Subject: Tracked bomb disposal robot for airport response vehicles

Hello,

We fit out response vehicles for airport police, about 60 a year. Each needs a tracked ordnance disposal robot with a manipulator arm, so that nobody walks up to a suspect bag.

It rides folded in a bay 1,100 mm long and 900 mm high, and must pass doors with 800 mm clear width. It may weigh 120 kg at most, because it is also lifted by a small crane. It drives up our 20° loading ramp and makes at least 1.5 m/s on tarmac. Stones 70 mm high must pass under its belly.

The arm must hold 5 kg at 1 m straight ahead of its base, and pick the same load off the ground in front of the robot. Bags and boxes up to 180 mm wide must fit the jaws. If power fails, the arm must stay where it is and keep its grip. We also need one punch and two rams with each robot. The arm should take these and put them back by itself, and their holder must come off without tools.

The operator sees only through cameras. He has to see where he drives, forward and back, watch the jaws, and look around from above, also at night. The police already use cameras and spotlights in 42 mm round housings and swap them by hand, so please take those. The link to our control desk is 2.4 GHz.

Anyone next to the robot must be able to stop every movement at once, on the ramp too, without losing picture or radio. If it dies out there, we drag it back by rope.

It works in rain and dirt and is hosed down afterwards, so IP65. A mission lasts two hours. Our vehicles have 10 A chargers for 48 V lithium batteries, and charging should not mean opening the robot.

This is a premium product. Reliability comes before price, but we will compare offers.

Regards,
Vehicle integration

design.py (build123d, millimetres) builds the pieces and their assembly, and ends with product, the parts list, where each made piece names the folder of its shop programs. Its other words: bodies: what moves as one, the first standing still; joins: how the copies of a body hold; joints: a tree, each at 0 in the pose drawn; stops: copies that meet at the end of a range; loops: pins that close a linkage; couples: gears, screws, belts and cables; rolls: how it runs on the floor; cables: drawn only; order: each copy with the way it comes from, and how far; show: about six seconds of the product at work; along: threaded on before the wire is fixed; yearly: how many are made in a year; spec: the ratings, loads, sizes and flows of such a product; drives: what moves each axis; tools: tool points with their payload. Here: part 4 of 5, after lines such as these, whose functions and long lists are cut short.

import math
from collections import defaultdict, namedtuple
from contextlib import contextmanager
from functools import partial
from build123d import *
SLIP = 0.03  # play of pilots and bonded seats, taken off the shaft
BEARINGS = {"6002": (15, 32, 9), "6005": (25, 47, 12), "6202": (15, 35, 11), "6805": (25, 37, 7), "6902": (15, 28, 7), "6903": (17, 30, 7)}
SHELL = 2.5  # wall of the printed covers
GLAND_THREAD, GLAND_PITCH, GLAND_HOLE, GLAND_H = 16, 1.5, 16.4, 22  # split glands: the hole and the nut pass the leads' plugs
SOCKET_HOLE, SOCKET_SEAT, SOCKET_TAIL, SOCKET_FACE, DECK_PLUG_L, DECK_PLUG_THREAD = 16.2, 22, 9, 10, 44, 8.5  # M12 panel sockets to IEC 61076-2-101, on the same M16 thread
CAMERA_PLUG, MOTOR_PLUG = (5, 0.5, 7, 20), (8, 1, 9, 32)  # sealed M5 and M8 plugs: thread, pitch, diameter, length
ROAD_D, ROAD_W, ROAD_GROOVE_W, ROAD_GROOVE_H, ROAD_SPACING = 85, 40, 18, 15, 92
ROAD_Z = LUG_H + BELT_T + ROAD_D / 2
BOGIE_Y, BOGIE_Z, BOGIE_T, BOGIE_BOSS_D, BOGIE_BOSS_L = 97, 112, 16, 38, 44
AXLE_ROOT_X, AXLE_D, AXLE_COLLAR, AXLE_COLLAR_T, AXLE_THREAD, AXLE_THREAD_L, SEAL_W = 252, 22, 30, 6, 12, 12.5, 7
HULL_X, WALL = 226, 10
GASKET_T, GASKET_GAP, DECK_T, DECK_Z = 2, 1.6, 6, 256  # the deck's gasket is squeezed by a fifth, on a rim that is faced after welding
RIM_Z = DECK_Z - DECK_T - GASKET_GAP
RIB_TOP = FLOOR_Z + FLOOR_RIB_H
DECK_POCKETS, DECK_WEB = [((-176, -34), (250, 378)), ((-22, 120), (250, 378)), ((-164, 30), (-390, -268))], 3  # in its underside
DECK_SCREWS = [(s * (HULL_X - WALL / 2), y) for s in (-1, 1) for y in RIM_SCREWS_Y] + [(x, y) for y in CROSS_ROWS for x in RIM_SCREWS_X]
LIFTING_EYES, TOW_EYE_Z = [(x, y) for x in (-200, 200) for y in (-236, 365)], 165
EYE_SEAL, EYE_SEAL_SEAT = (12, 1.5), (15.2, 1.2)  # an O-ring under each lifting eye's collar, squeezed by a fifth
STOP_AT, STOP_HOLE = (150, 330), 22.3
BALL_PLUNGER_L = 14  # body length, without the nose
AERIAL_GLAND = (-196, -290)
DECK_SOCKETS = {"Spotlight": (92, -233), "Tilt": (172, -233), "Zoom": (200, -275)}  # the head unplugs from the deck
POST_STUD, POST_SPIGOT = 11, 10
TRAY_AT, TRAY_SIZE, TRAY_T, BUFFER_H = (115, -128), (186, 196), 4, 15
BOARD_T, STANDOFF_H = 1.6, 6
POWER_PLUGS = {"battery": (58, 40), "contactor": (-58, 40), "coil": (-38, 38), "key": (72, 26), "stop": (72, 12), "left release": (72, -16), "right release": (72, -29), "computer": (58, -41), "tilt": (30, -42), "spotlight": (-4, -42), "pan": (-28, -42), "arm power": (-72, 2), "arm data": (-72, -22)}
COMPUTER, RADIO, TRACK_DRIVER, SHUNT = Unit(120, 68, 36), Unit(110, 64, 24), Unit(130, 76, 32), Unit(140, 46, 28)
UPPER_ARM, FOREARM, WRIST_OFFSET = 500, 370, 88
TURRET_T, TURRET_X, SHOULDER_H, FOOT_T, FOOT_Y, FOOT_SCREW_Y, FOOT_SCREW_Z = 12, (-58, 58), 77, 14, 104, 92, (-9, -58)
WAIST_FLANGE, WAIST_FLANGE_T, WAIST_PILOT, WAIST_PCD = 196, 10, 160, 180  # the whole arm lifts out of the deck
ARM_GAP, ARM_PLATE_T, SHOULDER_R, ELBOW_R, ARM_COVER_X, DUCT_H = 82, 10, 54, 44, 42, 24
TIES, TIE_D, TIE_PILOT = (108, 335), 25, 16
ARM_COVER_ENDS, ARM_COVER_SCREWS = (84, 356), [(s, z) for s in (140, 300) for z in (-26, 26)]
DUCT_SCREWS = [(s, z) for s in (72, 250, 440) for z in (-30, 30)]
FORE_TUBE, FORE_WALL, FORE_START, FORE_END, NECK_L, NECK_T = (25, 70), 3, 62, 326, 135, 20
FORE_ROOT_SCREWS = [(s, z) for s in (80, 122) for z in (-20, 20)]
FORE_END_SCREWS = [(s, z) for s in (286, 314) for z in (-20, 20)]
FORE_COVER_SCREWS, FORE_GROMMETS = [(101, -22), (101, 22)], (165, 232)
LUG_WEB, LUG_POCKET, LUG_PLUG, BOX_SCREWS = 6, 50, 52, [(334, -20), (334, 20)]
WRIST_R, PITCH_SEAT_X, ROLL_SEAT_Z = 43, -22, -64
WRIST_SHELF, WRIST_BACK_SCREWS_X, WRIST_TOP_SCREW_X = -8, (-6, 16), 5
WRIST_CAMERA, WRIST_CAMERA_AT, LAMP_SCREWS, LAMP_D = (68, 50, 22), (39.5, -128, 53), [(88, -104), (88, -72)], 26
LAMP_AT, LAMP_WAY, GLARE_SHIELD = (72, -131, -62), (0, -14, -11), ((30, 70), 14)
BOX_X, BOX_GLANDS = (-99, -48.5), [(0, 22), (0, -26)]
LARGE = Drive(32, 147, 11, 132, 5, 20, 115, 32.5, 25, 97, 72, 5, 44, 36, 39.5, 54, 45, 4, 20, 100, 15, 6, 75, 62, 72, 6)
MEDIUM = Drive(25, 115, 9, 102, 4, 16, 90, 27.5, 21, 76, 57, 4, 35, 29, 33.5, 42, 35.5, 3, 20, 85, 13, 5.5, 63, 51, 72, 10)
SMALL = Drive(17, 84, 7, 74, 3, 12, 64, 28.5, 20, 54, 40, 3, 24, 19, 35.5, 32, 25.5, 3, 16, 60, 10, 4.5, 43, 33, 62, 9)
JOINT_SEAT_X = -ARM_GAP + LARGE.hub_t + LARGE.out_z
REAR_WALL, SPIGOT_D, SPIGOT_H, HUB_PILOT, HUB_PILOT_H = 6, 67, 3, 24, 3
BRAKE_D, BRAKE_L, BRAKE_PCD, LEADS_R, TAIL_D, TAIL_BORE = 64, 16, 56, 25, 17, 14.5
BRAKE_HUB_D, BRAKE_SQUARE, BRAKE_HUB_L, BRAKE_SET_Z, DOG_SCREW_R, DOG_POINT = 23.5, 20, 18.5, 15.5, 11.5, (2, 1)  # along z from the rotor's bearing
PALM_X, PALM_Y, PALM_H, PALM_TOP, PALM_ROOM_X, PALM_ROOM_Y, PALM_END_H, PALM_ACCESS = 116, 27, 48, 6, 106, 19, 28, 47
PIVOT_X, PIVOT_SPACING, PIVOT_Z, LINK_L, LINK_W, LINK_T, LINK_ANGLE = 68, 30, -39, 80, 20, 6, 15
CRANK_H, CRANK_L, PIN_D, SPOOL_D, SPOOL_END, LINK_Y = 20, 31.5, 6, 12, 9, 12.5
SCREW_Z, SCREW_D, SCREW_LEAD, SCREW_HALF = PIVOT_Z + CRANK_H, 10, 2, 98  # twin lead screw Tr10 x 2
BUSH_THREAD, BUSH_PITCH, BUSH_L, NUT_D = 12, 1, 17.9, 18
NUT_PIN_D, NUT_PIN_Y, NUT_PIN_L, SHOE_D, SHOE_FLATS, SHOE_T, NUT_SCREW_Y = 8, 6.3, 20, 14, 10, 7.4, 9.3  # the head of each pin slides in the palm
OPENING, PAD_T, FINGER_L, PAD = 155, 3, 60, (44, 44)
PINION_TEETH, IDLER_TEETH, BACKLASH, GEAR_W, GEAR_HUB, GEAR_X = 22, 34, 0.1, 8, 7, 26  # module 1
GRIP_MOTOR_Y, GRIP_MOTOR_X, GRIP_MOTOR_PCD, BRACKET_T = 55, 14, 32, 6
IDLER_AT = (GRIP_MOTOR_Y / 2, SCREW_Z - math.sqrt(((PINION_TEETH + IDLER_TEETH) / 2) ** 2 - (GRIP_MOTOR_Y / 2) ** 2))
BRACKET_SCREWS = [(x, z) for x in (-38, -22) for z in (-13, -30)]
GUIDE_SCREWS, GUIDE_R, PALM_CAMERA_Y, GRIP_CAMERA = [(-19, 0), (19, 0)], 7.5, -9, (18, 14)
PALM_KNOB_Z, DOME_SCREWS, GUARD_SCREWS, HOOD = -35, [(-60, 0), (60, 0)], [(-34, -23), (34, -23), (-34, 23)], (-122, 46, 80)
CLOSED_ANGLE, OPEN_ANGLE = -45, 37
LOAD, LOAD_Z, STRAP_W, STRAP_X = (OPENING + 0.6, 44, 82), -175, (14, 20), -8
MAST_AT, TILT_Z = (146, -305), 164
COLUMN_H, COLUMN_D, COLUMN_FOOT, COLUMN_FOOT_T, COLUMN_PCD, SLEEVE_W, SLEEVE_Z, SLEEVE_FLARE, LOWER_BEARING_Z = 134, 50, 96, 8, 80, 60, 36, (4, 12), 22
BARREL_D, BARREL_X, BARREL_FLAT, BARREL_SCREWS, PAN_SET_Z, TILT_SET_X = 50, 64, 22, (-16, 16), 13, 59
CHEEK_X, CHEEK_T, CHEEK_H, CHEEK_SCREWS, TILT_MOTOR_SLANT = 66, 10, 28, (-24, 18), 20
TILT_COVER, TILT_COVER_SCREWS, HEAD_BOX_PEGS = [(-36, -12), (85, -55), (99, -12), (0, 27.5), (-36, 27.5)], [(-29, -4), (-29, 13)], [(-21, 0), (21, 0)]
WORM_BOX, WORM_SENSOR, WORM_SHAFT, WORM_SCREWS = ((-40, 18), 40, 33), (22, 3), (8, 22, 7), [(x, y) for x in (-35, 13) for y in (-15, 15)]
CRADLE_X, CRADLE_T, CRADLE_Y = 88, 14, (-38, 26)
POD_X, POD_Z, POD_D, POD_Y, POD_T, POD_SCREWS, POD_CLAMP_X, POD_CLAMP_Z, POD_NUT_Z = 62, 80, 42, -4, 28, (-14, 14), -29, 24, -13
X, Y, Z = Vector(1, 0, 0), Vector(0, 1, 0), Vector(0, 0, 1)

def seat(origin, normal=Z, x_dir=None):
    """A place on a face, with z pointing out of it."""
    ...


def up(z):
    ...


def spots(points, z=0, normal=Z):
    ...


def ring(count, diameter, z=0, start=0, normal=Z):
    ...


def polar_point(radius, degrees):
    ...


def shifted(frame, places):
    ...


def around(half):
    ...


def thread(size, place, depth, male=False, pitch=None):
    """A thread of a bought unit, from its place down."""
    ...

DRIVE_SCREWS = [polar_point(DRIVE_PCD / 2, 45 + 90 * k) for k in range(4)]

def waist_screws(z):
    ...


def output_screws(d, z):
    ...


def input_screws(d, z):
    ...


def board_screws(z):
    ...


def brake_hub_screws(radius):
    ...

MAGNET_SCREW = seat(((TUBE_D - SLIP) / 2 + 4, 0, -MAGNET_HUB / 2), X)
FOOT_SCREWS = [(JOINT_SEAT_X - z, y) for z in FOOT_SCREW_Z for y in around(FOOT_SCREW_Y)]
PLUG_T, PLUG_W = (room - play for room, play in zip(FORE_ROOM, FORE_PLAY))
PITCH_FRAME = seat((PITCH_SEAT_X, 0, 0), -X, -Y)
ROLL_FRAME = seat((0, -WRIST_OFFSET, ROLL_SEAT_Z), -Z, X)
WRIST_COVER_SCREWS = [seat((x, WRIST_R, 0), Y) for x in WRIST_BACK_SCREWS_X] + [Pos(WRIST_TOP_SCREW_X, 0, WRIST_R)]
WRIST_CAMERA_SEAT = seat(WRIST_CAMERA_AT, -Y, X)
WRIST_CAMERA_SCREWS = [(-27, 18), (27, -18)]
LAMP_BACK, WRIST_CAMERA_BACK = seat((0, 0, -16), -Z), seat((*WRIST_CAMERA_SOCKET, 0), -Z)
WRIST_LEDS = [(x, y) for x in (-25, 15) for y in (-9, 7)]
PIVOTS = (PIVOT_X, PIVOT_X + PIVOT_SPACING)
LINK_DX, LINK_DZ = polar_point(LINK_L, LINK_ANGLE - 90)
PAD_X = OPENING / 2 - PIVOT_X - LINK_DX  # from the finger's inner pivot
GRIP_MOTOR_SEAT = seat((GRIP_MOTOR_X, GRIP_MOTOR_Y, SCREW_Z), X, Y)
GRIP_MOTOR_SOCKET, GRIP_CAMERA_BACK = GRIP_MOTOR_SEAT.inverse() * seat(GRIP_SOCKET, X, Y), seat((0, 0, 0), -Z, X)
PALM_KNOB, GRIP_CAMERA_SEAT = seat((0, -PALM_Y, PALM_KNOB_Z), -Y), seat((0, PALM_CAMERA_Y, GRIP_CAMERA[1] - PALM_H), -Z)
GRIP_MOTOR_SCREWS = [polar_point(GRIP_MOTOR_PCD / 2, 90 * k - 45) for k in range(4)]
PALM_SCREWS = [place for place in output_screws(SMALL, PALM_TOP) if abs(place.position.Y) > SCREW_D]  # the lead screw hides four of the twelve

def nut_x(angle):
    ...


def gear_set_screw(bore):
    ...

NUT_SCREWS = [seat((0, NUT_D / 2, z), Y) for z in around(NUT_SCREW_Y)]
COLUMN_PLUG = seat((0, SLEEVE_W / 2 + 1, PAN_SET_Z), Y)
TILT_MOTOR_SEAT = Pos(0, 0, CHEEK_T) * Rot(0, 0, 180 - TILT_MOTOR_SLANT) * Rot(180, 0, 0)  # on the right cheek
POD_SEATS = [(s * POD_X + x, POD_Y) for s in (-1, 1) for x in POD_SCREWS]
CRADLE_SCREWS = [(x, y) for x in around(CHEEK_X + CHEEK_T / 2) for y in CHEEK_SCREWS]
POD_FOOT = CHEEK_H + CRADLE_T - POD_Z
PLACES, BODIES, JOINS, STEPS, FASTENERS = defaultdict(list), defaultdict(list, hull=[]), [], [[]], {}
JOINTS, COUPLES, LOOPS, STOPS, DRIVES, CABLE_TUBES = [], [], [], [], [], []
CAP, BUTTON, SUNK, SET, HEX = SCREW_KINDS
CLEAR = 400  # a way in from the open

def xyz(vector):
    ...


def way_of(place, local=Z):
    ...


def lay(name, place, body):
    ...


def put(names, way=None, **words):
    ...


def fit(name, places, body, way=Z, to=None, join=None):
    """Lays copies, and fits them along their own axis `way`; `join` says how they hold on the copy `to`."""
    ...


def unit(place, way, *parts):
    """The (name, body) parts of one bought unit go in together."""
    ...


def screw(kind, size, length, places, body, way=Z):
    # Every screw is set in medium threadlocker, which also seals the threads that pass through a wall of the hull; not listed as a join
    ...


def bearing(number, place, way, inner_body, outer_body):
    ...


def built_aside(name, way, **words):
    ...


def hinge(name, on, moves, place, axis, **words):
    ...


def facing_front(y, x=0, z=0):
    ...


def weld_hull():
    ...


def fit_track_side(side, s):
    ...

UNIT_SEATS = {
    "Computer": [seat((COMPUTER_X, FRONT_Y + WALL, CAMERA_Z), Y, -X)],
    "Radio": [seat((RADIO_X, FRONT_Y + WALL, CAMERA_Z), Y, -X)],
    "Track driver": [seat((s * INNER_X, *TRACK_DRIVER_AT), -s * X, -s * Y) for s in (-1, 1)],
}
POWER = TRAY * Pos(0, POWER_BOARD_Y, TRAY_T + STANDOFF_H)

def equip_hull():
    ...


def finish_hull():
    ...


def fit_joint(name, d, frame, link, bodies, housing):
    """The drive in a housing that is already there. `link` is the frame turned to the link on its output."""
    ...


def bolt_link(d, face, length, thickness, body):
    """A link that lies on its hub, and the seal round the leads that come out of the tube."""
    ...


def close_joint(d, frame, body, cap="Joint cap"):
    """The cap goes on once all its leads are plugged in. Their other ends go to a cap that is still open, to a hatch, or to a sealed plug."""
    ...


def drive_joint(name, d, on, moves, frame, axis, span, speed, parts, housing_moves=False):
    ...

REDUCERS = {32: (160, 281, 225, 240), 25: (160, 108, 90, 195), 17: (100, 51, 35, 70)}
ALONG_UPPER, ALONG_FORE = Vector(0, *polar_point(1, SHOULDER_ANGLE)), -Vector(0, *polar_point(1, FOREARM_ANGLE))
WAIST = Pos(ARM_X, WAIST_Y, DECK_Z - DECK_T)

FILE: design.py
TURRET = WAIST * up(LARGE.out_z + LARGE.hub_t)
SHOULDER_AT = TURRET.position + Z * (TURRET_T + SHOULDER_H)
ELBOW_AT = SHOULDER_AT + ALONG_UPPER * UPPER_ARM
WRIST = Pos(ELBOW_AT + ALONG_FORE * FOREARM)
SHOULDER, ELBOW = seat(SHOULDER_AT + X * JOINT_SEAT_X, -X, -Z), seat(ELBOW_AT + X * JOINT_SEAT_X, -X, ALONG_FORE)
PITCH_AT, ROLL_AT = WRIST * PITCH_FRAME, WRIST * ROLL_FRAME
GRIPPER = WRIST * Pos(0, -WRIST_OFFSET, ROLL_SEAT_Z - SMALL.out_z - SMALL.hub_t)
DRIVE_PLATE, BEARING_PLATE = (seat(SHOULDER_AT + X * s * ARM_GAP, s * X, ALONG_UPPER) for s in (-1, 1))
ELBOW_FACE, PITCH_FACE = DRIVE_PLATE * Pos(UPPER_ARM, 0, 0), ELBOW * Pos(FOREARM, 0, 0)
BOX = seat(WRIST.position, X, -ALONG_FORE)
MAST = Pos(*MAST_AT, DECK_Z)


def close_deck():
    fit("Deck gasket", up(RIM_Z), "hull")
    with built_aside("deck", Z):
        fit("Deck", up(RIM_Z + GASKET_GAP), "hull", None)
        motor = put([lay("Worm gearmotor", MAST * up(-DECK_T), "hull"), lay("Worm gearmotor shaft", MAST * up(-DECK_T) * Rot(0, 0, 90), "pan")], -Z)
        screw(SUNK, 4, 12, shifted(MAST, spots(WORM_SCREWS)), "hull")
        fit("Cable gland", Pos(*AERIAL_GLAND, DECK_Z), "hull")
        fit("Gland nut", seat((*AERIAL_GLAND, DECK_Z - DECK_T), -Z), "hull")
        for name, at in DECK_SOCKETS.items():
            fit(f"{name} socket", Pos(*at, DECK_Z - DECK_WEB), "hull", -Z)
        fit("Gland nut", spots(DECK_SOCKETS.values(), DECK_Z), "hull")
        unit(Pos(*STOP_AT, DECK_Z), Z, ("Stop button", "hull"), ("Stop button head", "hull"))
        fit("Stop button nut", seat((*STOP_AT, DECK_Z - DECK_T), -Z), "hull")
        fit("Eye seal", spots(LIFTING_EYES, DECK_Z - EYE_SEAL_SEAT[1] / 2), "hull")
        fit("Eye bolt", [seat((x, y, DECK_Z), Z, (x, y, 0)) for x, y in LIFTING_EYES], "hull")  # each ring lies in line with its sling
        fit("Nut M8", spots(LIFTING_EYES, DECK_Z - DECK_T, -Z), "hull")
    screw(BUTTON, 5, 20, spots(DECK_SCREWS, DECK_Z), "hull")
    with built_aside("waist drive", Z):
        housing = fit("Waist housing", WAIST, "hull", None)
        parts = fit_joint("waist", LARGE, WAIST, WAIST, ("hull", "turret"), housing)
        close_joint(LARGE, WAIST, "hull", "Waist cap")
    screw(CAP, 6, 16, shifted(WAIST, waist_screws(DECK_T + WAIST_FLANGE_T)), "hull")
    drive_joint("waist", LARGE, "hull", "turret", WAIST, Z, (-90, 90), 20, parts)
    hinge("pan", "hull", "pan", MAST, Z, range=(-170, 170))
    DRIVES.append({"joint": "pan", "by": motor, "rated": 3.5, "peak": 7, "speed": 60})


def build_gripper():
    g = GRIPPER
    fit("Palm", g, "gripper", None)
    fit("Cable guide", g, "gripper", -Z)
    screw(BUTTON, 3, 8, shifted(g, spots(GUIDE_SCREWS, -PALM_TOP - 3, -Z)), "gripper")
    # The gears mesh: each has a tooth or a gap on the line to the next.
    rise = math.degrees(math.atan2(IDLER_AT[1] - SCREW_Z, IDLER_AT[0]))
    idler_turn = rise + 180 + 180 / IDLER_TEETH
    motor_turn = -rise + ((-rise - idler_turn) * IDLER_TEETH / 360 % 1 + 0.5) * 360 / PINION_TEETH
    def gear_seat(x, y, z, normal, turn):
        return g * seat((x, y, z), normal, (0, *polar_point(1, turn)))

    def nut_seat(s):
        return seat((s * nut_x(LINK_ANGLE), 0, SCREW_Z), Y, X)

    nuts = {}
    with built_aside("lead screw", -Z):
        spindle = fit("Lead screw", gear_seat(0, 0, SCREW_Z, X, rise), "lead screw", None)
        driven = fit("Screw pinion", place := gear_seat(GEAR_X, 0, SCREW_Z, X, rise), "lead screw")
        screw(SET, 4, 4, place * gear_set_screw(SCREW_D) * up(-0.5), "lead screw")
        for side, s in (("left", -1), ("right", 1)):
            nuts[side] = fit("Trunnion nut", g * nut_seat(s), f"{side} nut", s * X)
    fit("Screw bush", [g * seat((s * PALM_X, 0, SCREW_Z), -s * X) for s in (-1, 1)], "gripper", -Z)
    for side, s in (("left", -1), ("right", 1)):
        fit("Nut pin", [g * seat((s * nut_x(LINK_ANGLE), t * NUT_PIN_Y, SCREW_Z), t * Y, Z) for t in (-1, 1)], f"{side} nut")
        screw(SET, 3, 5, [g * nut_seat(s) * place * up(-SLIP / 2) for place in NUT_SCREWS], f"{side} nut")
    with built_aside("motor bracket", Vector(0, *polar_point(1, rise))):
        bracket = fit("Motor bracket", g, "gripper", None)
        idler = fit("Idler gear", gear_seat(GEAR_X + GEAR_W, *IDLER_AT, -X, idler_turn), "idler gear", -Z)
        fit("Idler pin", g * seat((GRIP_MOTOR_X, *IDLER_AT), X), "gripper", Z, bracket, "press")
    screw(SUNK, 4, 12, [g * seat((x, PALM_Y + BRACKET_T, z), Y) for x, z in BRACKET_SCREWS], "gripper")
    motor = put([lay("Grip gearmotor", g * GRIP_MOTOR_SEAT, "gripper"), lay("Grip gearmotor shaft", gear_seat(GRIP_MOTOR_X, GRIP_MOTOR_Y, SCREW_Z, X, motor_turn), "grip motor")], -X)
    screw(BUTTON, 4, 12, shifted(g * GRIP_MOTOR_SEAT, spots(GRIP_MOTOR_SCREWS[:3], BRACKET_T)), "gripper")
    pinion = fit("Motor pinion", place := gear_seat(GEAR_X + GEAR_W, GRIP_MOTOR_Y, SCREW_Z, -X, motor_turn), "grip motor", -Z)
    screw(SET, 4, 5, place * gear_set_screw(WORM_SHAFT[0]), "grip motor")
    turns = [round((nut_x(LINK_ANGLE) - nut_x(angle)) * 360 / SCREW_LEAD) for angle in (CLOSED_ANGLE, OPEN_ANGLE)]
    hinge("grip", "gripper", "grip motor", g * GRIP_MOTOR_SEAT, X, range=turns)
    hinge("idler gear", "gripper", "idler gear", g * Pos(0, *IDLER_AT), X)
    hinge("lead screw", "gripper", "lead screw", g * up(SCREW_Z), X)
    DRIVES.append({"joint": "grip", "by": motor, "rated": 2.7, "peak": 3.1, "speed": 660})
    COUPLES.append({"follows": "idler gear", "drive": "grip", "ratio": -PINION_TEETH / IDLER_TEETH, "between": [idler, pinion]})
    COUPLES.append({"follows": "lead screw", "drive": "idler gear", "ratio": -IDLER_TEETH / PINION_TEETH, "between": [driven, idler]})

    def fit_pins(places, body):
        for place in places:
            fit("Link pin", place, body)
            fit("Pin clip", place * up(-PALM_Y - 0.75), body, Y)

    for side, s in (("left", -1), ("right", 1)):
        down, reach = Vector(s * LINK_DX, 0, LINK_DZ).normalized(), Pos(s * LINK_DX, 0, LINK_DZ)
        pivots = [g * seat((s * x, 0, PIVOT_Z), -Y, X) for x in PIVOTS]
        for kind, x, pivot in zip(("Inner", "Outer"), PIVOTS, pivots):
            body, link = f"{side} {kind.lower()} link", g * seat((s * x, 0, PIVOT_Z), Y, down)
            with built_aside(body, down):
                near = fit(f"{kind} link", link * up(-LINK_Y - LINK_T), body, None)
                spools = fit("Link spool", [link, link * Pos(LINK_L, 0, 0)], body, Z, near, "press")
                far = fit(f"{kind} link", link * up(LINK_Y), body)
            JOINS.extend([spool, far, "press"] for spool in spools)
            hinge(body, "gripper", body, pivot, -s * Y)
        fit_pins(pivots, "gripper")
        finger, tip = f"{side} finger", reach * g * Pos(s * PIVOT_X, 0, PIVOT_Z) * Rot(0, 0, 90 - 90 * s)
        jaw = fit("Finger", tip, finger, -Z)
        fit("Finger pad", tip * seat((PAD_X + PAD_T, 0, PAD[1] / 2 + 3 - FINGER_L), -X, Y), finger, [5 * Z, CLEAR * X], jaw, "glue")
        fit_pins([reach * pivot for pivot in pivots], finger)
        nut = g * Pos(s * nut_x(LINK_ANGLE), 0, SCREW_Z)
        JOINTS.append({"name": f"{side} nut", "type": "slide", "on": "gripper", "moves": f"{side} nut", "at": xyz(nut.position), "axis": xyz(-s * X), "range": [turn * SCREW_LEAD / 360 for turn in turns]})
        hinge(finger, f"{side} inner link", finger, tip, Y)
        COUPLES.append({"follows": f"{side} nut", "drive": "lead screw", "ratio": SCREW_LEAD / 360, "between": [nuts[side], spindle], "unit": True})
        LOOPS.append({"between": [f"{side} inner link", f"{side} nut"], "type": "slot", "at": xyz(nut.position), "axis": xyz(Y), "along": xyz(down)})
        LOOPS.append({"between": [finger, f"{side} outer link"], "at": xyz((reach * pivots[1]).position), "axis": xyz(Y)})
    fit("Gripper cover", g, "gripper")
    screw(BUTTON, 3, 8, shifted(g, spots(DOME_SCREWS, SHELL)), "gripper")


LAMP, WRIST_CAMERA_PLACE = WRIST * seat(LAMP_AT, LAMP_WAY), WRIST * WRIST_CAMERA_SEAT
MOTOR_PLUG_SEAT, GRIP_PLUG_SEAT = GRIPPER * GRIP_MOTOR_SEAT * GRIP_MOTOR_SOCKET, GRIPPER * GRIP_CAMERA_SEAT * GRIP_CAMERA_BACK


def fit_gripper():
    """It goes on and comes off with the wrist shut: the two leads that hang out of the roll tube end in sealed plugs."""
    with built_aside("gripper", [-12 * Z, -CLEAR * X]):
        build_gripper()
    screw(CAP, 3, 20, shifted(GRIPPER * seat((0, 0, 0), -Z, X), PALM_SCREWS), "gripper", [70 * Z, CLEAR * Y])
    fit("Motor plug", MOTOR_PLUG_SEAT, "gripper", [10 * Z, -40 * Y])
    fit("Gear guard", GRIPPER * up(-PALM_H - 1.5), "gripper", [-10 * Z, 80 * Y, -CLEAR * X])
    screw(BUTTON, 3, 8, shifted(GRIPPER, spots(GUARD_SCREWS, -PALM_H - 1.5, -Z)), "gripper", [40 * Z])
    with built_aside("grip camera", [-30 * Z, -CLEAR * Y]):
        holder = fit("Camera holder", GRIPPER, "gripper", None)
        camera, _ = unit(GRIPPER * GRIP_CAMERA_SEAT, Z, ("Grip camera", "gripper"), ("Grip camera window", "gripper", GRIP_CAMERA[1] - 2))
        JOINS.append([camera, holder, "glue"])
        fit("Angled camera plug", GRIP_PLUG_SEAT, "gripper")
    fit("Thumb screw M4", GRIPPER * PALM_KNOB, "gripper")


def build_wrist():
    housing = fit("Wrist housing", WRIST, "wrist", None)
    pitch = fit_joint("pitch", SMALL, PITCH_AT, seat(PITCH_AT.position, -X, ALONG_FORE), ("wrist", "forearm"), housing)
    roll = fit_joint("wrist roll", SMALL, ROLL_AT, ROLL_AT, ("wrist", "gripper"), housing)
    drive_joint("pitch", SMALL, "forearm", "wrist", PITCH_AT, -X, (-6, 174), 30, pitch, True)
    drive_joint("wrist roll", SMALL, "wrist", "gripper", ROLL_AT, Z, (-180, 180), 60, roll)


def close_wrist():
    """The leads of camera and lamp are drawn out through the cover, and plugged on before these are screwed to it."""
    camera, deep = WRIST_CAMERA_PLACE, WRIST_CAMERA[2] - 2
    fit("Grip lead seal", ROLL_AT * up(SMALL.out_z + SMALL.hub_t + HUB_PILOT_H), "gripper", [20 * Z, CLEAR * Y], CABLE_TUBES[-1], "press")
    for frame in (PITCH_AT, ROLL_AT):
        close_joint(SMALL, frame, "wrist")
    with built_aside("wrist cover", Z):
        cover = fit("Wrist cover", WRIST, "wrist", None)
        fit("Insert M4", shifted(camera, spots(WRIST_CAMERA_SCREWS)) + shifted(WRIST, spots(LAMP_SCREWS, WRIST_SHELF, -Z)), "wrist", Z, cover, "press")
    screw(BUTTON, 4, 8, [WRIST * place * up(3) for place in WRIST_COVER_SCREWS], "wrist", [40 * Z])
    with built_aside("wrist camera", -Y):
        put([lay("Wrist camera", camera, "wrist"), lay("Wrist camera window", camera * Pos(-6, 0, deep), "wrist"), *[lay("Wrist camera light", place, "wrist") for place in shifted(camera, spots(WRIST_LEDS, deep))]])
        fit("Camera plug", camera * WRIST_CAMERA_BACK, "wrist")
    screw(CAP, 4, 25, shifted(camera, spots(WRIST_CAMERA_SCREWS, WRIST_CAMERA[2] - 4.5)), "wrist")
    with built_aside("lamp", [-30 * Z, -CLEAR * Y]):
        lamp = fit("Lamp housing", WRIST, "wrist", None)
        fit("Work lamp", LAMP, "wrist", Z, lamp, "glue")
        fit("Camera plug", LAMP * LAMP_BACK, "wrist")
    screw(BUTTON, 4, 10, shifted(WRIST, spots(LAMP_SCREWS, WRIST_SHELF - 3, -Z)), "wrist", [120 * Z])


def build_forearm():
    housing = fit("Elbow housing", ELBOW, "forearm", None)
    parts = fit_joint("elbow", MEDIUM, ELBOW, seat(ELBOW.position, -X, ALONG_UPPER), ("forearm", "upper arm"), housing)
    drive_joint("elbow", MEDIUM, "upper arm", "forearm", ELBOW, -X, (-10, 140), 20, parts, True)
    thick = FORE_TUBE[0]
    with built_aside("forearm tube", ALONG_FORE):
        tube = fit("Forearm tube", ELBOW, "forearm", None)
        fit("Forearm plug", ELBOW * up(FORE_WALL), "forearm", -X)
        fit("Wrist lug", ELBOW, "forearm", X)
        screw(BUTTON, 6, 20, shifted(ELBOW, spots(FORE_END_SCREWS, thick)), "forearm")
        fit("Grommet", [ELBOW * seat((FORE_GROMMETS[0], 0, 0), -Z), ELBOW * Pos(FORE_GROMMETS[1], 0, thick)], "forearm", Z, tube, "snap")
    screw(BUTTON, 6, 40, shifted(ELBOW, spots(FORE_ROOT_SCREWS, FORE_WALL + PLUG_T)), "forearm")


def build_arm():
    fit("Turret plate", TURRET, "turret")
    bolt_link(LARGE, TURRET, 20, TURRET_T - 5.5, "turret")
    with built_aside("shoulder drive", Z):
        housing = fit("Shoulder housing", SHOULDER, "turret", None)
        parts = fit_joint("shoulder", LARGE, SHOULDER, seat(SHOULDER.position, -X, ALONG_UPPER), ("turret", "upper arm"), housing)
    screw(CAP, 8, 25, shifted(TURRET, spots(FOOT_SCREWS, TURRET_T + FOOT_T)), "turret")
    drive_joint("shoulder", LARGE, "turret", "upper arm", SHOULDER, X, (-21, 134), 15, parts)

    def fit_side(plate, cover):
        inside = plate * Rot(180, 0, 0)
        fit(cover, inside, "upper arm")
        screw(BUTTON, 4, 12, shifted(inside, spots(ARM_COVER_SCREWS, 3)), "upper arm")

    with built_aside("left arm member", -X):
        fit("Drive plate", DRIVE_PLATE, "upper arm", None)
        fit_side(DRIVE_PLATE, "Left arm cover")
        fit("Arm tie", shifted(DRIVE_PLATE, spots([(s, 0) for s in TIES], -ARM_GAP)), "upper arm", -Z)
        screw(BUTTON, 8, 25, shifted(DRIVE_PLATE, spots([(s, 0) for s in TIES], ARM_PLATE_T)), "upper arm")
    bolt_link(LARGE, DRIVE_PLATE, 25, ARM_PLATE_T, "upper arm")
    with built_aside("forearm", X):
        build_forearm()
    bolt_link(MEDIUM, ELBOW_FACE, 25, ARM_PLATE_T, "upper arm")
    with built_aside("wrist", X):
        build_wrist()
    bolt_link(SMALL, PITCH_FACE, 20, LUG_WEB, "forearm")
    # With all caps still off, the leads are drawn from board to board; their plugs pass the box's holes and nuts, and the split glands close round them.
    with built_aside("wrist box", ALONG_FORE):
        fit("Wrist box", BOX, "forearm", None)
        fit("Cable gland", shifted(BOX, spots(BOX_GLANDS, BOX_X[0], -Z)), "forearm")
        for x, y in BOX_GLANDS:
            fit("Gland nut", BOX * Pos(x, y, BOX_X[0] + SHELL + 0.5), "forearm", [10 * Z, -y * Y, 60 * Z])
    screw(BUTTON, 4, 10, shifted(ELBOW, spots(BOX_SCREWS, FORE_TUBE[0] + 3)), "forearm")
    close_joint(LARGE, SHOULDER, "turret", "Bearing cap")
    close_joint(MEDIUM, ELBOW, "forearm", "Bearing cap")
    fit("Forearm cover", ELBOW, "forearm", -Z)
    screw(BUTTON, 4, 10, shifted(ELBOW, spots(FORE_COVER_SCREWS, -NECK_T - 3, -Z)), "forearm")
    with built_aside("right arm member", X):
        fit("Bearing plate", BEARING_PLATE, "upper arm", None)
        fit_side(BEARING_PLATE, "Right arm cover")
        for s, body in ((0, "turret"), (UPPER_ARM, "forearm")):
            bearing("6805", BEARING_PLATE * Pos(s, 0, 0), -Z, body, "upper arm")
    screw(BUTTON, 8, 25, shifted(BEARING_PLATE, spots([(s, 0) for s in TIES], ARM_PLATE_T)), "upper arm")
    fit("Cable duct", DRIVE_PLATE * up(ARM_PLATE_T), "upper arm")
    screw(BUTTON, 4, 12, shifted(DRIVE_PLATE, spots(DUCT_SCREWS, ARM_PLATE_T + 3)), "upper arm")
    close_wrist()
    fit_gripper()


# ---------------------------------------------------------------- pan and tilt head
TILT = MAST * up(TILT_Z)
LEFT_CHEEK, RIGHT_CHEEK = (TILT * seat((s * CHEEK_X, 0, 0), s * X, s * Y) for s in (-1, 1))
PODS = [TILT * Pos(s * POD_X, POD_Y, POD_Z) for s in (-1, 1)]
POD_LENGTHS = (110, 80)


def build_head():
    with built_aside("pan head", Z):
        barrel = TILT * seat((0, 0, 0), X, Y)
        fit("Tilt barrel", barrel, "pan", None)
        spindle = fit("Pan spindle", MAST, "pan", -Z)
        screw(SUNK, 5, 16, shifted(MAST, spots([(x, 0) for x in BARREL_SCREWS], COLUMN_H + 2, -Z)), "pan")
        with built_aside("column", -Z):
            column = fit("Column", MAST, "hull", None)
            for z, way in ((LOWER_BEARING_Z, -Z), (COLUMN_H - BEARINGS["6002"][2], Z)):
                inner, outer = bearing("6002", MAST * up(z), way, "pan", "hull")
                JOINS.append([outer, column, "press"])
            JOINS.append([inner, spindle, "press"])
            fit("Column sleeve", MAST * up(SLEEVE_Z), "hull", Z, column, "glue")
        fit("Shaft circlip", MAST * up(LOWER_BEARING_Z - 1), "pan", -Z, spindle, "snap")
    screw(SET, 4, 4, MAST * seat((0, WORM_SHAFT[2], PAN_SET_Z), Y), "pan")
    screw(SET, 8, 8, MAST * COLUMN_PLUG * up(-0.5), "hull")
    for place in shifted(MAST, ring(4, COLUMN_PCD, COLUMN_FOOT_T)):
        way = [16 * Z, 40 * math.copysign(1, (place.position - MAST.position).Y) * Y, CLEAR * Z]
        fit("Washer M5", place, "hull", way)
        screw(CAP, 5, 14, place * up(1), "hull", way)

    with built_aside("tilt drive", X):
        fit("Motor cheek", RIGHT_CHEEK, "tilt", None)
        bearing("6902", RIGHT_CHEEK, -Z, "pan", "tilt")
        outer = RIGHT_CHEEK * up(CHEEK_T)
        motor = put([lay("Worm gearmotor shaft", outer * Rot(180, 0, 0), "pan"), lay("Worm gearmotor", RIGHT_CHEEK * TILT_MOTOR_SEAT, "tilt")], X)
        screw(SUNK, 4, 16, shifted(RIGHT_CHEEK * TILT_MOTOR_SEAT, spots(WORM_SCREWS, CHEEK_T)), "tilt")
        fit("Tilt motor cover", outer, "tilt")
        screw(BUTTON, 3, 10, shifted(outer, spots(TILT_COVER_SCREWS, 3)), "tilt")
    screw(SET, 4, 8, barrel * seat((WORM_SHAFT[2] + 4, 0, TILT_SET_X), X), "pan")
    with built_aside("left cheek", [-25 * X, CLEAR * Z]):
        plate = fit("Bearing cheek", LEFT_CHEEK, "tilt", None)
        bearing("6902", LEFT_CHEEK, -Z, "pan", "tilt")
        fit("Head box", LEFT_CHEEK * up(CHEEK_T), "tilt", Z, plate, "snap")
    top = TILT * up(CHEEK_H)
    with built_aside("cradle", Z):
        fit("Cradle", top, "tilt", None)
        clamps = []
        for pod in PODS:
            with built_aside(f"pod clamp {'ab'[len(clamps)]}", Z):
                clamps.append(fit("Pod clamp", pod, "tilt", None))
                fit("Insert M4", shifted(pod, spots([(x, 0) for x in POD_SCREWS], POD_FOOT, -Z)), "tilt", Z, clamps[-1], "press")
                fit("Cross dowel", pod * seat((POD_CLAMP_X, 0, POD_NUT_Z), -Y, Z), "tilt")
                fit("Tee screw", pod * Pos(POD_CLAMP_X, 0, POD_CLAMP_Z), "tilt")
        screw(CAP, 4, 16, shifted(top, spots(POD_SEATS, 5, -Z)), "tilt")
    screw(CAP, 4, 16, shifted(top, spots(CRADLE_SCREWS, CRADLE_T - 4.5)), "tilt")
    for pod, name, clamp in zip(PODS, ("Zoom camera", "Spotlight"), clamps):
        body, _ = unit(pod * facing_front(0), Z, (name, "tilt"), (f"{name} window", "tilt", 29))
        JOINS.append([body, clamp, "clamp"])
    for name, at in DECK_SOCKETS.items():
        fit(f"{name} plug", Pos(*at, DECK_Z - DECK_WEB + SOCKET_FACE), "hull", [20 * Z])
    hinge("tilt", "pan", "tilt", TILT, -X, range=(-45, 90))
    DRIVES.append({"joint": "tilt", "by": motor, "rated": 3.5, "peak": 7, "speed": 60})


def copies(name, shape):
    return [place * shape for place in PLACES[name]]


weld_hull()
for side in (("left", -1), ("right", 1)):
    fit_track_side(*side)
equip_hull()
close_deck()
build_head()
finish_hull()
build_arm()
unit(GRIPPER * up(LOAD_Z), [-52 * Z, -CLEAR * X], ("Load", "right finger"), ("Load tape", "right finger"))


# ================================================================ materials, finishes and bought units
PLATE, BAR, STEEL, STAINLESS, ACETAL = "aluminium 5052-H32", "aluminium 6061-T6", "steel C45", "stainless steel 303", "acetal (POM)"
BLACK, WHITE, ANODISED, BLACKENED, BRIGHT, RUBBER, LENS = "black paint", "white paint", "black anodised", "blackened steel", "stainless steel", "black rubber", "#1c2430 plastic"
DRIVE_CAMERA, GRIP_EYE = "sealed wide-angle camera 24 mm, 12 V 1.5 W", "sealed miniature camera 18 mm, 12 V 1 W, with M5 socket"
WRIST_EYE, ZOOM_EYE, SPOTLIGHT = "sealed camera with four LEDs, 12 V 4 W, with M5 socket", "sealed zoom camera 42 mm, 12 V 4 W", "sealed LED spotlight 42 mm, 12 V 10 W"
LATCH, AERIAL, STOP = "toggle latch with base and catch plate, stainless, 2 kN", "aerial 2.4 GHz with spring foot", "emergency stop button 22 mm, two breaking contacts, 60 V 3 A"
TRACK_MOTOR = "brushless servo motor 48 V 500 W with planetary gearbox 25:1, spring-applied brake 24 V 2.5 N m and encoder"
GRIP_MOTOR = "planetary gear motor 42 mm, 24 V 2.5 A, 110 rpm, 2.7 N m, with encoder and M8 socket"
WORM_MOTOR = "self-locking worm gear motor 24 V 0.6 A, 10 rpm, 3.5 N m, with encoder and an absolute angle sensor on its output shaft"
BRAKE, LEAD_SCREW, PRACTICE_LOAD = "spring-applied brake 24 V 8 W, 2.5 N m", "twin lead screw Tr10 x 2, right and left hand, with two cross-drilled nuts of aluminium bronze", "taped practice pack"
HEAD_PLUGS = {"Spotlight": "A-coded, 4 poles", "Tilt": "A-coded, 8 poles", "Zoom": "B-coded, 5 poles"}  # none fits another's socket
# Grams of the reducer's housing, output and input; the motor's torque in N m and its current in A; grams of stack, windings and rotor.
DRIVE_DATA = {LARGE: (3060, 900, 400, 2.4, 11, 255, 250, 177), MEDIUM: (1428, 420, 200, 1.4, 8, 164, 168, 120), SMALL: (680, 200, 120, 0.5, 5, 90, 44, 40)}


def made(material, finish, **words):
    return {"material": material, "finish": finish, **words}


def bought(name, grams, material, finish, **words):
    return {"bought": name, "grams": grams, "material": material, "finish": finish, **words}


def tapped(size, places, depth):
    return [thread(size, place, depth) for place in places]


def panel_nut(size, thickness, pitch=1):
    return bought(f"panel nut M{size} x {pitch}", round(size * thickness / 12, 1), "brass", "nickel", threads=[thread(size, up(thickness), thickness, pitch=pitch)])


def socket_thread(place, plug):
    size, pitch, *_ = plug
    return [thread(size, place * up(size - 0.5), size - 0.5, True, pitch)]


def sealed_plug(name, grams, plug):
    size, pitch, *_ = plug
    return bought(name, grams, "TPU", "black plastic", threads=[thread(size, up(size), size, pitch=pitch)])


def head_plug_pieces(name, poles):
    threads = [thread(GLAND_THREAD, up(SOCKET_FACE), SOCKET_FACE, True, GLAND_PITCH), thread(12, up(SOCKET_FACE), 9, pitch=1)]
    return {
        f"{name} socket": bought(f"sealed M12 panel socket, {poles}, rear mounting M16 x 1.5", 16, "brass", "nickel", threads=threads),
        f"{name} plug": bought(f"sealed M12 plug, {poles}", 16, "TPU", "black plastic", threads=[thread(12, Pos(), DECK_PLUG_THREAD, True, 1)]),
    }


def drive_pieces(d):
    housing, output, wave, torque, amps, stack, windings, rotor = DRIVE_DATA[d]
    reducer = f"hollow strain wave reducer size {d.size}, {REDUCERS[d.size][0]}:1, {REDUCERS[d.size][1]} N m mean, with crossed roller bearing and seals"
    motor = f"frameless motor {d.motor} x {d.stack}, 48 V {amps} A, {torque} N m"
    pieces = {
        "Reducer housing": bought(reducer, housing, "steel", BLACKENED),
        "Reducer output": bought(reducer, output, "steel", "bright steel", threads=tapped(d.out_screw, output_screws(d, d.out_z), 2 * d.out_screw)),
        "Reducer input": bought(reducer, wave, "steel", "bright steel", threads=tapped(d.in_screw, input_screws(d, -d.in_z), 4.8)),
        "Stator": bought(motor, stack, "steel", "dark grey paint"),
        "End winding": bought(motor, windings / 2, "copper", "copper"),
        "Rotor": bought(motor, rotor, "steel", "nickel"),
        "Rotor shaft": made("aluminium 7075-T6", "aluminium"),
        "Output hub": made(BAR, ANODISED),
    }
    return {f"{name} size {d.size}": entry for name, entry in pieces.items()}


PLUNGER = "ball plunger M6 x 14, slot, steel, 7 to 14 N"
PIECES = {
    # hull
    "Belly pan": made(PLATE, BLACK),
    "Front wall": made(PLATE, BLACK),
    "Rear wall": made(PLATE, BLACK),
    "Left hull side": made(PLATE, BLACK),
    "Right hull side": made(PLATE, BLACK),
    "Cross member": made(PLATE, BLACK),
    "Floor rib": made(PLATE, BLACK, threads=[thread(6, seat((0, RIB_TOP, WALL / 2), Y), POST_STUD + 2)]),
    "Deck gasket": made("rubber EPDM", RUBBER),
    "Deck": made(PLATE, BLACK),
    "Hatch gasket": made("foam", RUBBER),
    "Service gasket": made("foam", RUBBER),
    "Drain nut": bought("self-clinching nut M8 with a knurled collar, stainless", 3.3, "stainless steel", BRIGHT, threads=[thread(8, up(5.5), 7.7)]),
    "Drain plug": bought("sealing screw M8 x 10, button head with an O-ring", 7, "stainless steel", BLACKENED, threads=[thread(8, Pos(), 10, True)]),
    "Eye bolt": bought("eye bolt DIN580 M8, 140 kg, stainless A2", 47, "stainless steel", BLACKENED, threads=[thread(8, Pos(), 13, True)]),
    "Eye seal": {"bought": "ORING 12x1.5"},
    "Hatch": made(PLATE, WHITE),
    "Service hatch": made(PLATE, BLACK),
    "Front plate": made(PLATE, WHITE),
    "Camera bezel": made(BAR, ANODISED),
    "Drive camera": bought(DRIVE_CAMERA, 45, "aluminium", ANODISED),
    "Drive camera window": bought(DRIVE_CAMERA, 1, "glass", LENS),
    "Latch base": bought(LATCH, 80, "stainless steel", BRIGHT),
    "Latch lever": bought(LATCH, 50, "stainless steel", BRIGHT),
    "Latch bail": bought(LATCH, 10, "stainless steel", BRIGHT),
    "Latch screw": {"bought": "ISO7380 M4x12", "finish": BRIGHT},
    "Catch plate": bought(LATCH, 8, "stainless steel", BRIGHT),
    "Tool rack": made(PLATE, BLACK),
    "Rack block": made(BAR, ANODISED),
    "Rack keeper": made(BAR, ANODISED),
    "Keeper pin": {"bought": "ISO2338 6x20"},
    "Rack bolt": {"bought": "ISO4762 M6x16", "finish": BRIGHT},
    "Tool socket": made("PA12", "dark grey plastic"),
    "Tool handle": made(BAR, ANODISED, threads=[thread(8, up(66), 14)]),
    "Punch head": made(STAINLESS, BRIGHT, threads=[thread(8, up(-2), 10, True)]),
    "Ram head": made(STAINLESS, BRIGHT, threads=[thread(8, up(-2), 10, True)]),
    "Ball plunger body": bought(PLUNGER, 2.36, "mild steel", BLACKENED, threads=[thread(6, Pos(), BALL_PLUNGER_L, True)]),
    "Ball plunger ball": bought(PLUNGER, 0.175, "hardened steel", "hardened steel"),
    "Aerial bracket": made(PLATE, BLACK),

    "Aerial stay": made(PLATE, BLACK),
    "Aerial base": bought(AERIAL, 45, "aluminium", "dark grey paint", threads=[thread(12, Pos(), 9, True, 1)]),
    "Aerial cap": bought(AERIAL, 25, "ASA", "white plastic"),
    "Aerial nut": panel_nut(12, 3),
    "Cable gland": bought("split cable gland M16 x 1.5 for leads with plugs, 4 to 7 mm, IP67", 7, "PA6", "grey plastic", threads=[thread(GLAND_THREAD, Pos(), 10, True, GLAND_PITCH)]),
    **{piece: entry for plug in HEAD_PLUGS.items() for piece, entry in head_plug_pieces(*plug).items()},
    # supply and controls
    "Pack frame": made(ACETAL, "black plastic"),
    "Pack post": made(BAR, "aluminium", threads=[thread(6, up(-2), POST_STUD - 2, True)]),
    "Pack clamp": made(PLATE, "aluminium"),
    "Thumb screw M6": bought("knurled thumb screw DIN 464 M6 x 16", 24, "stainless steel", BRIGHT, threads=[thread(6, Pos(), 16, True)]),
    "Battery pack": bought("lithium-ion battery pack 48 V 12 Ah, 40 A, with protection circuit, thermistor and a 6 A charge limiter for use in parallel", 3400, "ABS", "dark grey plastic"),
    "Power tray": made(PLATE, "aluminium"),
    "Rubber buffer": bought("rubber buffer 16 x 15, M5 x 10 stud and M5 female", 9, "rubber", RUBBER, threads=[thread(5, Pos(), 10, True), thread(5, up(BUFFER_H), 7)]),
    "Standoff": bought("board standoff M3, 6 high, with stud", 1.4, "brass", "brass", threads=[thread(3, Pos(), 6, True), thread(3, up(STANDOFF_H), 5)]),
    "Power board": made("FR4", "green plastic"),
    "Contactor": bought("sealed two-pole DC contactor 100 A, coil 48 V 2 W", 190, "PA6", "black plastic"),
    "Fuse holder": bought("four-way fuse block 58 V with bolt-down fuses of 30, 30, 20 and 15 A", 170, "PA6", "black plastic"),
    "Minus bar": bought("two-stud bus bar 100 A on an insulating base", 55, "PA6", "black plastic"),
    "Computer": bought("fanless computer 12 V 20 W with two CAN ports, Ethernet, six video inputs and an inertial sensor", 420, "aluminium", ANODISED),
    "Radio": bought("data and video radio 2.4 GHz, 12 V 10 W", 230, "aluminium", ANODISED),
    "Track driver": bought("servo driver 48 V 15 A, 40 A peak, with CAN and its terminator, encoder input, safe torque off, and a brake output with its own 24 V input", 360, "aluminium", ANODISED),
    "Shunt regulator": bought("shunt regulator, on at 57 V, with its 5 ohm resistor; 300 W on a heat sink, 650 W for 60 s", 420, "aluminium", ANODISED),
    "Charge socket": bought("sealed panel socket M20, 4 poles, 58 V 15 A, with cap", 35, "aluminium", ANODISED, threads=[thread(20, Pos(), 18, True, 1)]),
    "Charge socket nut": panel_nut(20, 3),
    "Main switch": bought("sealed key switch 19 mm, 58 V 5 A", 40, "stainless steel", BRIGHT, threads=[thread(19, Pos(), 18, True, 1)]),
    "Main switch nut": panel_nut(19, 3),
    "Vent": bought("membrane vent plug M12", 4, "PA6", "black plastic", threads=[thread(12, Pos(), 15, True, 1)]),
    "Vent nut": panel_nut(12, 3),
    "Stop button": bought(STOP, 45, "PA6", "black plastic", threads=[thread(22, Pos(), 16, True, 1)]),
    "Stop button head": bought(STOP, 12, "PA6", "red plastic"),
    "Stop button nut": panel_nut(22, 4),
    # running gear
    "Track": made("rubber NR", RUBBER),
    "Track cord": bought("endless woven aramid ply 78 x 1.6, 2088 long, punched, dipped for bonding to rubber, 41 kN", 290, "fabric", RUBBER),
    "Guide horn": made(ACETAL, "black plastic"),
    "Track bolt": bought("wide-head socket screw M6 x 22, head 19, stainless, with a locking patch", 9, "stainless steel", BRIGHT, threads=[thread(6, Pos(), 22, True)]),
    "Sprocket": made(BAR, ANODISED),
    "Idler": made(BAR, ANODISED),
    "Road wheel": made(BAR, ANODISED),
    "Wheel seal": bought("rotary shaft seal 22 x 35 x 7, type AS, nbr", 8, "rubber", RUBBER),
    "Hub cap": bought("sealing end cap 35 x 7, nbr on steel", 8, "rubber", RUBBER),
    "Wheel axle": made("alloy steel 42CrMo4", BLACKENED, threads=[thread(AXLE_THREAD, up(-3), AXLE_THREAD_L, True)]),
    "Bore circlip": bought("circlip DIN 472 for a 35 mm bore", 3.3, "spring steel", BLACKENED),
    "Shaft circlip": bought("circlip DIN 471 for a 15 mm shaft", 0.7, "spring steel", BLACKENED),
    "Bogie": made("aluminium 7075-T6", ANODISED, threads=tapped(AXLE_THREAD, spots([(x, ROAD_Z - BOGIE_Z) for x in around(ROAD_SPACING / 2)], BOGIE_T), BOGIE_T)),
    "Bogie bush": bought("flanged plain bush 20 x 26 x 20, flange 32 x 3, sintered bronze", 34, "bronze", "bronze"),
    "Bogie pin": made(STAINLESS, BRIGHT),
    "Stop sleeve": bought("spacer 16 x 22 for M8, stainless", 25, "stainless steel", BRIGHT),
    "Idler slide": made(BAR, ANODISED, threads=[thread(AXLE_THREAD, up(AXLE_ROOT_X - HULL_X), AXLE_ROOT_X - HULL_X)]),
    "Jack block": made(BAR, ANODISED),
    "Washer M8": bought("large washer ISO 7093 for M8, 24 x 2", 6.2, "steel", BLACKENED),
    "Washer M5": bought("washer ISO 7089 for M5, 10 x 1", 0.4, "steel", BLACKENED),
    "Lock nut M4": {"bought": "ISO10511 M4", "finish": BRIGHT},
    "Nut M8": {"bought": "ISO4032 M8", "finish": BLACKENED},
    "Track gearmotor": bought(TRACK_MOTOR, 3600, "aluminium", ANODISED, threads=tapped(6, spots(DRIVE_SCREWS, -WALL), 14)),
    "Track gearmotor output": bought(TRACK_MOTOR, 240, "steel", "bright steel"),
    "Drive hub": made(BAR, ANODISED),
    "Hub circlip": bought("circlip DIN 472 for a 47 mm bore", 7.5, "spring steel", BLACKENED),
    "Drive shaft": made("alloy steel 42CrMo4", "bright steel"),
    "Shaft seal": bought("rotary shaft seal 30 x 47 x 7, type AS, nbr", 16, "rubber", RUBBER),
    "Seal sleeve": made(STAINLESS, BRIGHT),
    "Key 6": bought("parallel key DIN6885 A 6 x 6 x 25, steel C45", 6.7, STEEL, "bright steel"),
    "Key 8": bought("parallel key DIN6885 A 8 x 7 x 25, steel C45", 10.2, STEEL, "bright steel"),
    "End washer": made(STAINLESS, BRIGHT),
    # joint drives
    "Cable tube": made("stainless steel 304", BRIGHT),
    "Wrist cable tube": made("stainless steel 304", BRIGHT),
    "Tube bush": bought("plain bush 14 x 16 x 10, self-lubricating plastic", 0.7, "PA6", "grey plastic"),
    "Wave washer": bought("wave spring washer for bearing 6200, 29.6 x 24.7 x 0.4, 45 N", 0.656, "spring steel", BLACKENED, flexible=True),
    "Brake body": bought(BRAKE, 230, "steel", "zinc steel", threads=tapped(3, board_screws(-BRAKE_L), 7)),
    "Brake disc": bought(BRAKE, 25, "steel", "dark grey paint"),
    "Brake hub": bought("square rotor hub for the brake, 20 across flats, bore 17, hardened steel", 19, "hardened steel", BLACKENED, threads=tapped(3, brake_hub_screws(BRAKE_HUB_D / 2), 3.2)),
    "Dog screw": bought("set screw with dog point ISO 4028 M3 x 4", 0.15, "steel", BLACKENED, threads=[thread(3, Pos(), 3, True)]),
    "Hub dowel": {"bought": "ISO2338 3x8"},
    "Arm lead seal": made("silicone", RUBBER),
    "Grip lead seal": made("silicone", RUBBER),
    "Rotor magnet ring": bought("nonius encoder disc 30 mm, 32 and 31 pole pairs, rubber ferrite on a steel back, 17 mm seat", 7, "steel", "dark grey plastic"),
    "Output magnet ring": bought("nonius encoder disc 30 mm, 32 and 31 pole pairs, rubber ferrite on a steel hub, 14 mm bore", 17, "steel", "dark grey plastic", threads=tapped(3, [MAGNET_SCREW], 4)),
    "Ring screw": bought("set screw M3 x 4 with a nylon tip", 0.15, "stainless steel", BRIGHT, threads=[thread(3, Pos(), 4, True)]),
    "Joint board": made("FR4", "green plastic"),
    "Cap seal": {"bought": "ORING 67x1.5"},
    "Joint cap": made(BAR, ANODISED),
    "Bearing cap": made(BAR, ANODISED),
    "Waist cap": made(BAR, ANODISED),
    "Grommet": bought("rubber grommet for a 16 mm hole, bore 12", 0.9, "rubber", RUBBER),
    # arm
    "Waist housing": made(BAR, ANODISED),
    "Turret plate": made(BAR, ANODISED),
    "Shoulder housing": made(BAR, ANODISED),
    "Drive plate": made(BAR, ANODISED),
    "Bearing plate": made(BAR, ANODISED),
    "Arm tie": made(BAR, ANODISED),
    "Left arm cover": made("PA12", BLACK, folder="arm_cover"),
    "Right arm cover": made("PA12", WHITE, folder="arm_cover"),
    "Cable duct": made("PA12", BLACK),
    "Elbow housing": made(BAR, ANODISED),
    "Forearm tube": made("aluminium 6063-T6", ANODISED),
    "Forearm plug": made(BAR, "aluminium"),
    "Forearm cover": made("PA12", WHITE),
    "Wrist lug": made(BAR, ANODISED),
    "Wrist box": made("PA12", WHITE),
    "Wrist housing": made(BAR, ANODISED),
    "Wrist cover": made("PA12", WHITE),
    "Lamp housing": made("PA12", BLACK),
    "Insert M4": {"bought": "INSERT M4x8"},
    "Insert M6": {"bought": "INSERT M6x10"},
    "Gland nut": panel_nut(GLAND_THREAD, 4, GLAND_PITCH),
    "Camera plug": sealed_plug("sealed M5 plug, 3 poles", 2, CAMERA_PLUG),
    "Work lamp": bought("sealed LED lamp 26 mm, 12 V 3 W, with M5 socket", 22, "aluminium", "dark grey paint", threads=socket_thread(LAMP_BACK, CAMERA_PLUG)),
    "Wrist camera": bought(WRIST_EYE, 110, "aluminium", ANODISED, threads=socket_thread(WRIST_CAMERA_BACK, CAMERA_PLUG)),
    "Wrist camera window": bought(WRIST_EYE, 2, "glass", LENS),
    "Wrist camera light": bought(WRIST_EYE, 0.2, "glass", "grey plastic"),
    # gripper
    "Palm": made(BAR, ANODISED),
    "Motor plug": sealed_plug("sealed M8 plug, 6 poles", 5, MOTOR_PLUG),
    "Angled camera plug": sealed_plug("sealed angled M5 plug, 3 poles", 2, CAMERA_PLUG),
    "Cable guide": made("PA12", "dark grey plastic"),
    "Camera holder": made("PA12", "dark grey plastic"),
    "Thumb screw M4": bought("knurled thumb screw DIN 464 M4 x 8", 6, "stainless steel", BRIGHT, threads=[thread(4, Pos(), 8, True)]),
    "Grip camera": bought(GRIP_EYE, 10, "aluminium", "aluminium", threads=socket_thread(GRIP_CAMERA_BACK, CAMERA_PLUG)),
    "Grip camera window": bought(GRIP_EYE, 0.6, "glass", "grey plastic"),
    "Lead screw": bought(LEAD_SCREW, 115, "stainless steel", BRIGHT),
    "Trunnion nut": bought(LEAD_SCREW, 42, "bronze", "bronze", threads=tapped(3, NUT_SCREWS, 5)),
    "Nut pin": made("alloy steel 42CrMo4", "bright steel"),
    "Screw bush": made("phosphor bronze", "bronze", threads=[thread(BUSH_THREAD, up(BUSH_L), BUSH_L, True, BUSH_PITCH)]),
    "Screw pinion": made(STEEL, BLACKENED),
    "Motor pinion": made(STEEL, BLACKENED),
    "Idler gear": made("phosphor bronze", "bronze"),
    "Idler pin": made(STAINLESS, BRIGHT),
    "Motor bracket": made(BAR, ANODISED),
    "Grip gearmotor": bought(GRIP_MOTOR, 680, "steel", "zinc steel", threads=tapped(4, spots(GRIP_MOTOR_SCREWS), 8) + socket_thread(GRIP_MOTOR_SOCKET, MOTOR_PLUG)),
    "Grip gearmotor shaft": bought(GRIP_MOTOR, 12, "steel", "bright steel"),
    "Inner link": made("alloy steel 42CrMo4", WHITE),
    "Outer link": made("aluminium 7075-T6", WHITE),
    "Link spool": made("phosphor bronze", "bronze"),
    "Link pin": bought("grooved clevis pin 6 x 54, stainless", 14, "stainless steel", BRIGHT),
    "Pin clip": {"bought": "DIN6799 5"},
    "Finger": made("PA12", "#d2a968 paint"),
    "Finger pad": made("rubber NBR", RUBBER),
    "Gripper cover": made("PA12", WHITE),
    "Gear guard": made(PLATE, BLACK),
    "Load": bought(PRACTICE_LOAD, 400, "wood", "#d9ae45 paint", prop=True),
    "Load tape": bought(PRACTICE_LOAD, 5, "PVC", "black plastic", prop=True),
    # pan and tilt head
    "Worm gearmotor": bought(WORM_MOTOR, 400, "zinc", "zinc steel", threads=tapped(4, spots(WORM_SCREWS), 8)),
    "Worm gearmotor shaft": bought(WORM_MOTOR, 12, "steel", "bright steel"),
    "Column": made(BAR, ANODISED),
    "Column sleeve": made("PA12", WHITE),
    "Pan spindle": made(STAINLESS, BRIGHT),
    "Tilt barrel": made(BAR, ANODISED),
    "Motor cheek": made(BAR, ANODISED),
    "Bearing cheek": made(BAR, ANODISED),
    "Tilt motor cover": made("PA12", BLACK),
    "Head box": made("PA12", "dark grey paint"),
    "Cradle": made("PA12", WHITE),
    "Pod clamp": made("PA12", BLACK),
    "Cross dowel": bought("cross dowel barrel nut M5, 10 x 28, stainless", 15, "stainless steel", BRIGHT, threads=[thread(5, seat((5, 0, 0), X), 10)]),
    "Tee screw": bought("T-handle screw M5 x 45", 14, "steel", "black plastic", threads=[thread(5, Pos(), 45, True)]),
    "Zoom camera": bought(ZOOM_EYE, 210, "aluminium", ANODISED),
    "Zoom camera window": bought(ZOOM_EYE, 6, "glass", "grey plastic"),
    "Spotlight": bought(SPOTLIGHT, 150, "aluminium", ANODISED),
    "Spotlight window": bought(SPOTLIGHT, 6, "glass", "grey plastic"),
    **{name: entry for d in DRIVE_DATA for name, entry in drive_pieces(d).items()},
    **{f"Bearing {number} {ring}": {"bought": f"BEARING {number}"} for number in BEARINGS for ring in ("inner", "outer")},
    **FASTENERS,
}
for name, entry in PIECES.items():
    if "bought" not in entry:
        entry.setdefault("folder", name.lower().replace(" ", "_"))

# ================================================================ cables
# Rails
#   48 V, 60 A   two packs side by side, each through a 30 A way of the fuse block onto its bar, which feeds the contactor (10 mm2). A 20 A way feeds the power board (4 mm2),
#                whose 12 V converter the key switch lets in; the charge socket has the 15 A way (2.5 mm2). Every minus lead ends on the minus bar; the hull carries no current.
#   48 V tracks  from the contactor's first pole: both track drivers, 30 A peak each, and the shunt regulator, which burns what full packs refuse and holds the rails under 58 V.
#   48 V, 15 A   from its second pole and a fuse on the power board: the five joint boards in a chain, by two cores of 1.5 mm2. Each makes its own 24, 12, 5 and 3.3 V.
#                Before the contactor closes, a relay charges both rails through 22 ohms each. The power board reads both, so a welded pole shows and bars the next start.
#   24 V, 3 A    converter on the power board, behind the second pole and a 2 A fuse: pan and tilt motors and, through the stop relay, the tracks' brakes and safe torque off inputs.
#   12 V, 5 A    converter on the power board: computer, radio, cameras and lamps; it reaches the wrist in the data cable, with a 0 V core of its own.
# Loads and inputs
#   Track motors: each on its track driver by three cores of 4 mm2, brake and encoder by a cable beside them; the drivers take CAN from the computer's second port.
#   Joint motors (three cores of 1 mm2) and brakes: each on the board of its joint, which also reads both encoder discs; the boards take CAN by the data cable.
#   That bus has a crystal at every node, and 120 ohms at both ends: on the power board and, by its switch, on the roll joint's board.
#   Gripper motor and encoder, grip camera, wrist camera and work lamp: each in a socket of its own on the roll joint's board; each lead ends in a sealed M5 or M8 plug at its unit.
#   Pan and tilt motors with their encoders and angle sensors, and the spotlight: on the power board. Drive cameras, zoom camera and radio: on the computer. The head unplugs at three M12 sockets in the deck.
#   Stop button: both contacts in series with the watchdog's switch and the coils of contactor, stop relay and charging relay. Opening it cuts all ten drives, and all brakes fall in,
#   the tracks' too while their motors feed the cut-off rail downhill.
def via(body, frame, *points):
    """Points (x, y, z, heading) of a cable's way."""
    return [[body, xyz((frame * Pos(*at)).position), xyz(way_of(frame, heading).normalized())] for *at, heading in points]


def back(points):
    return [[body, at, xyz(-Vector(heading))] for body, at, heading in reversed(points)]


def cable(diameter, *ways):
    return {"d": diameter, "finish": RUBBER, "through": [point for way in ways for point in way]}


def in_hull(*points):
    return via("hull", Pos(), *points)


def into_socket(name):
    """Leads in sockets and plugs run up to their contacts."""
    return via("hull", Pos(*DECK_SOCKETS[name], DECK_Z - DECK_WEB), (0, 0, -SOCKET_TAIL, Z), (0, 0, SOCKET_FACE - DECK_PLUG_THREAD, Z))


def from_plug(name):
    return via("hull", Pos(*DECK_SOCKETS[name], DECK_Z - DECK_WEB + SOCKET_FACE - DECK_PLUG_THREAD), (0, 0, 0, Z), (0, 0, DECK_PLUG_L, Z))


def into_plug(body, place, plug):
    size, *_, length = plug
    return via(body, place, (0, 0, length, -Z), (0, 0, size - 0.5, -Z))


def on_power_board(plug, x=0, y=0):
    return via("hull", POWER * Pos(x, y), (*POWER_PLUGS[plug], BOARD_T + (4.3 if plug == "arm data" else 7), Z))


def on_unit(name, k, socket):
    case = {"Computer": COMPUTER, "Radio": RADIO, "Track driver": TRACK_DRIVER}[name]
    return via("hull", UNIT_SEATS[name][k], (socket * case.length / 3, case.width / 4, case.height, Z))
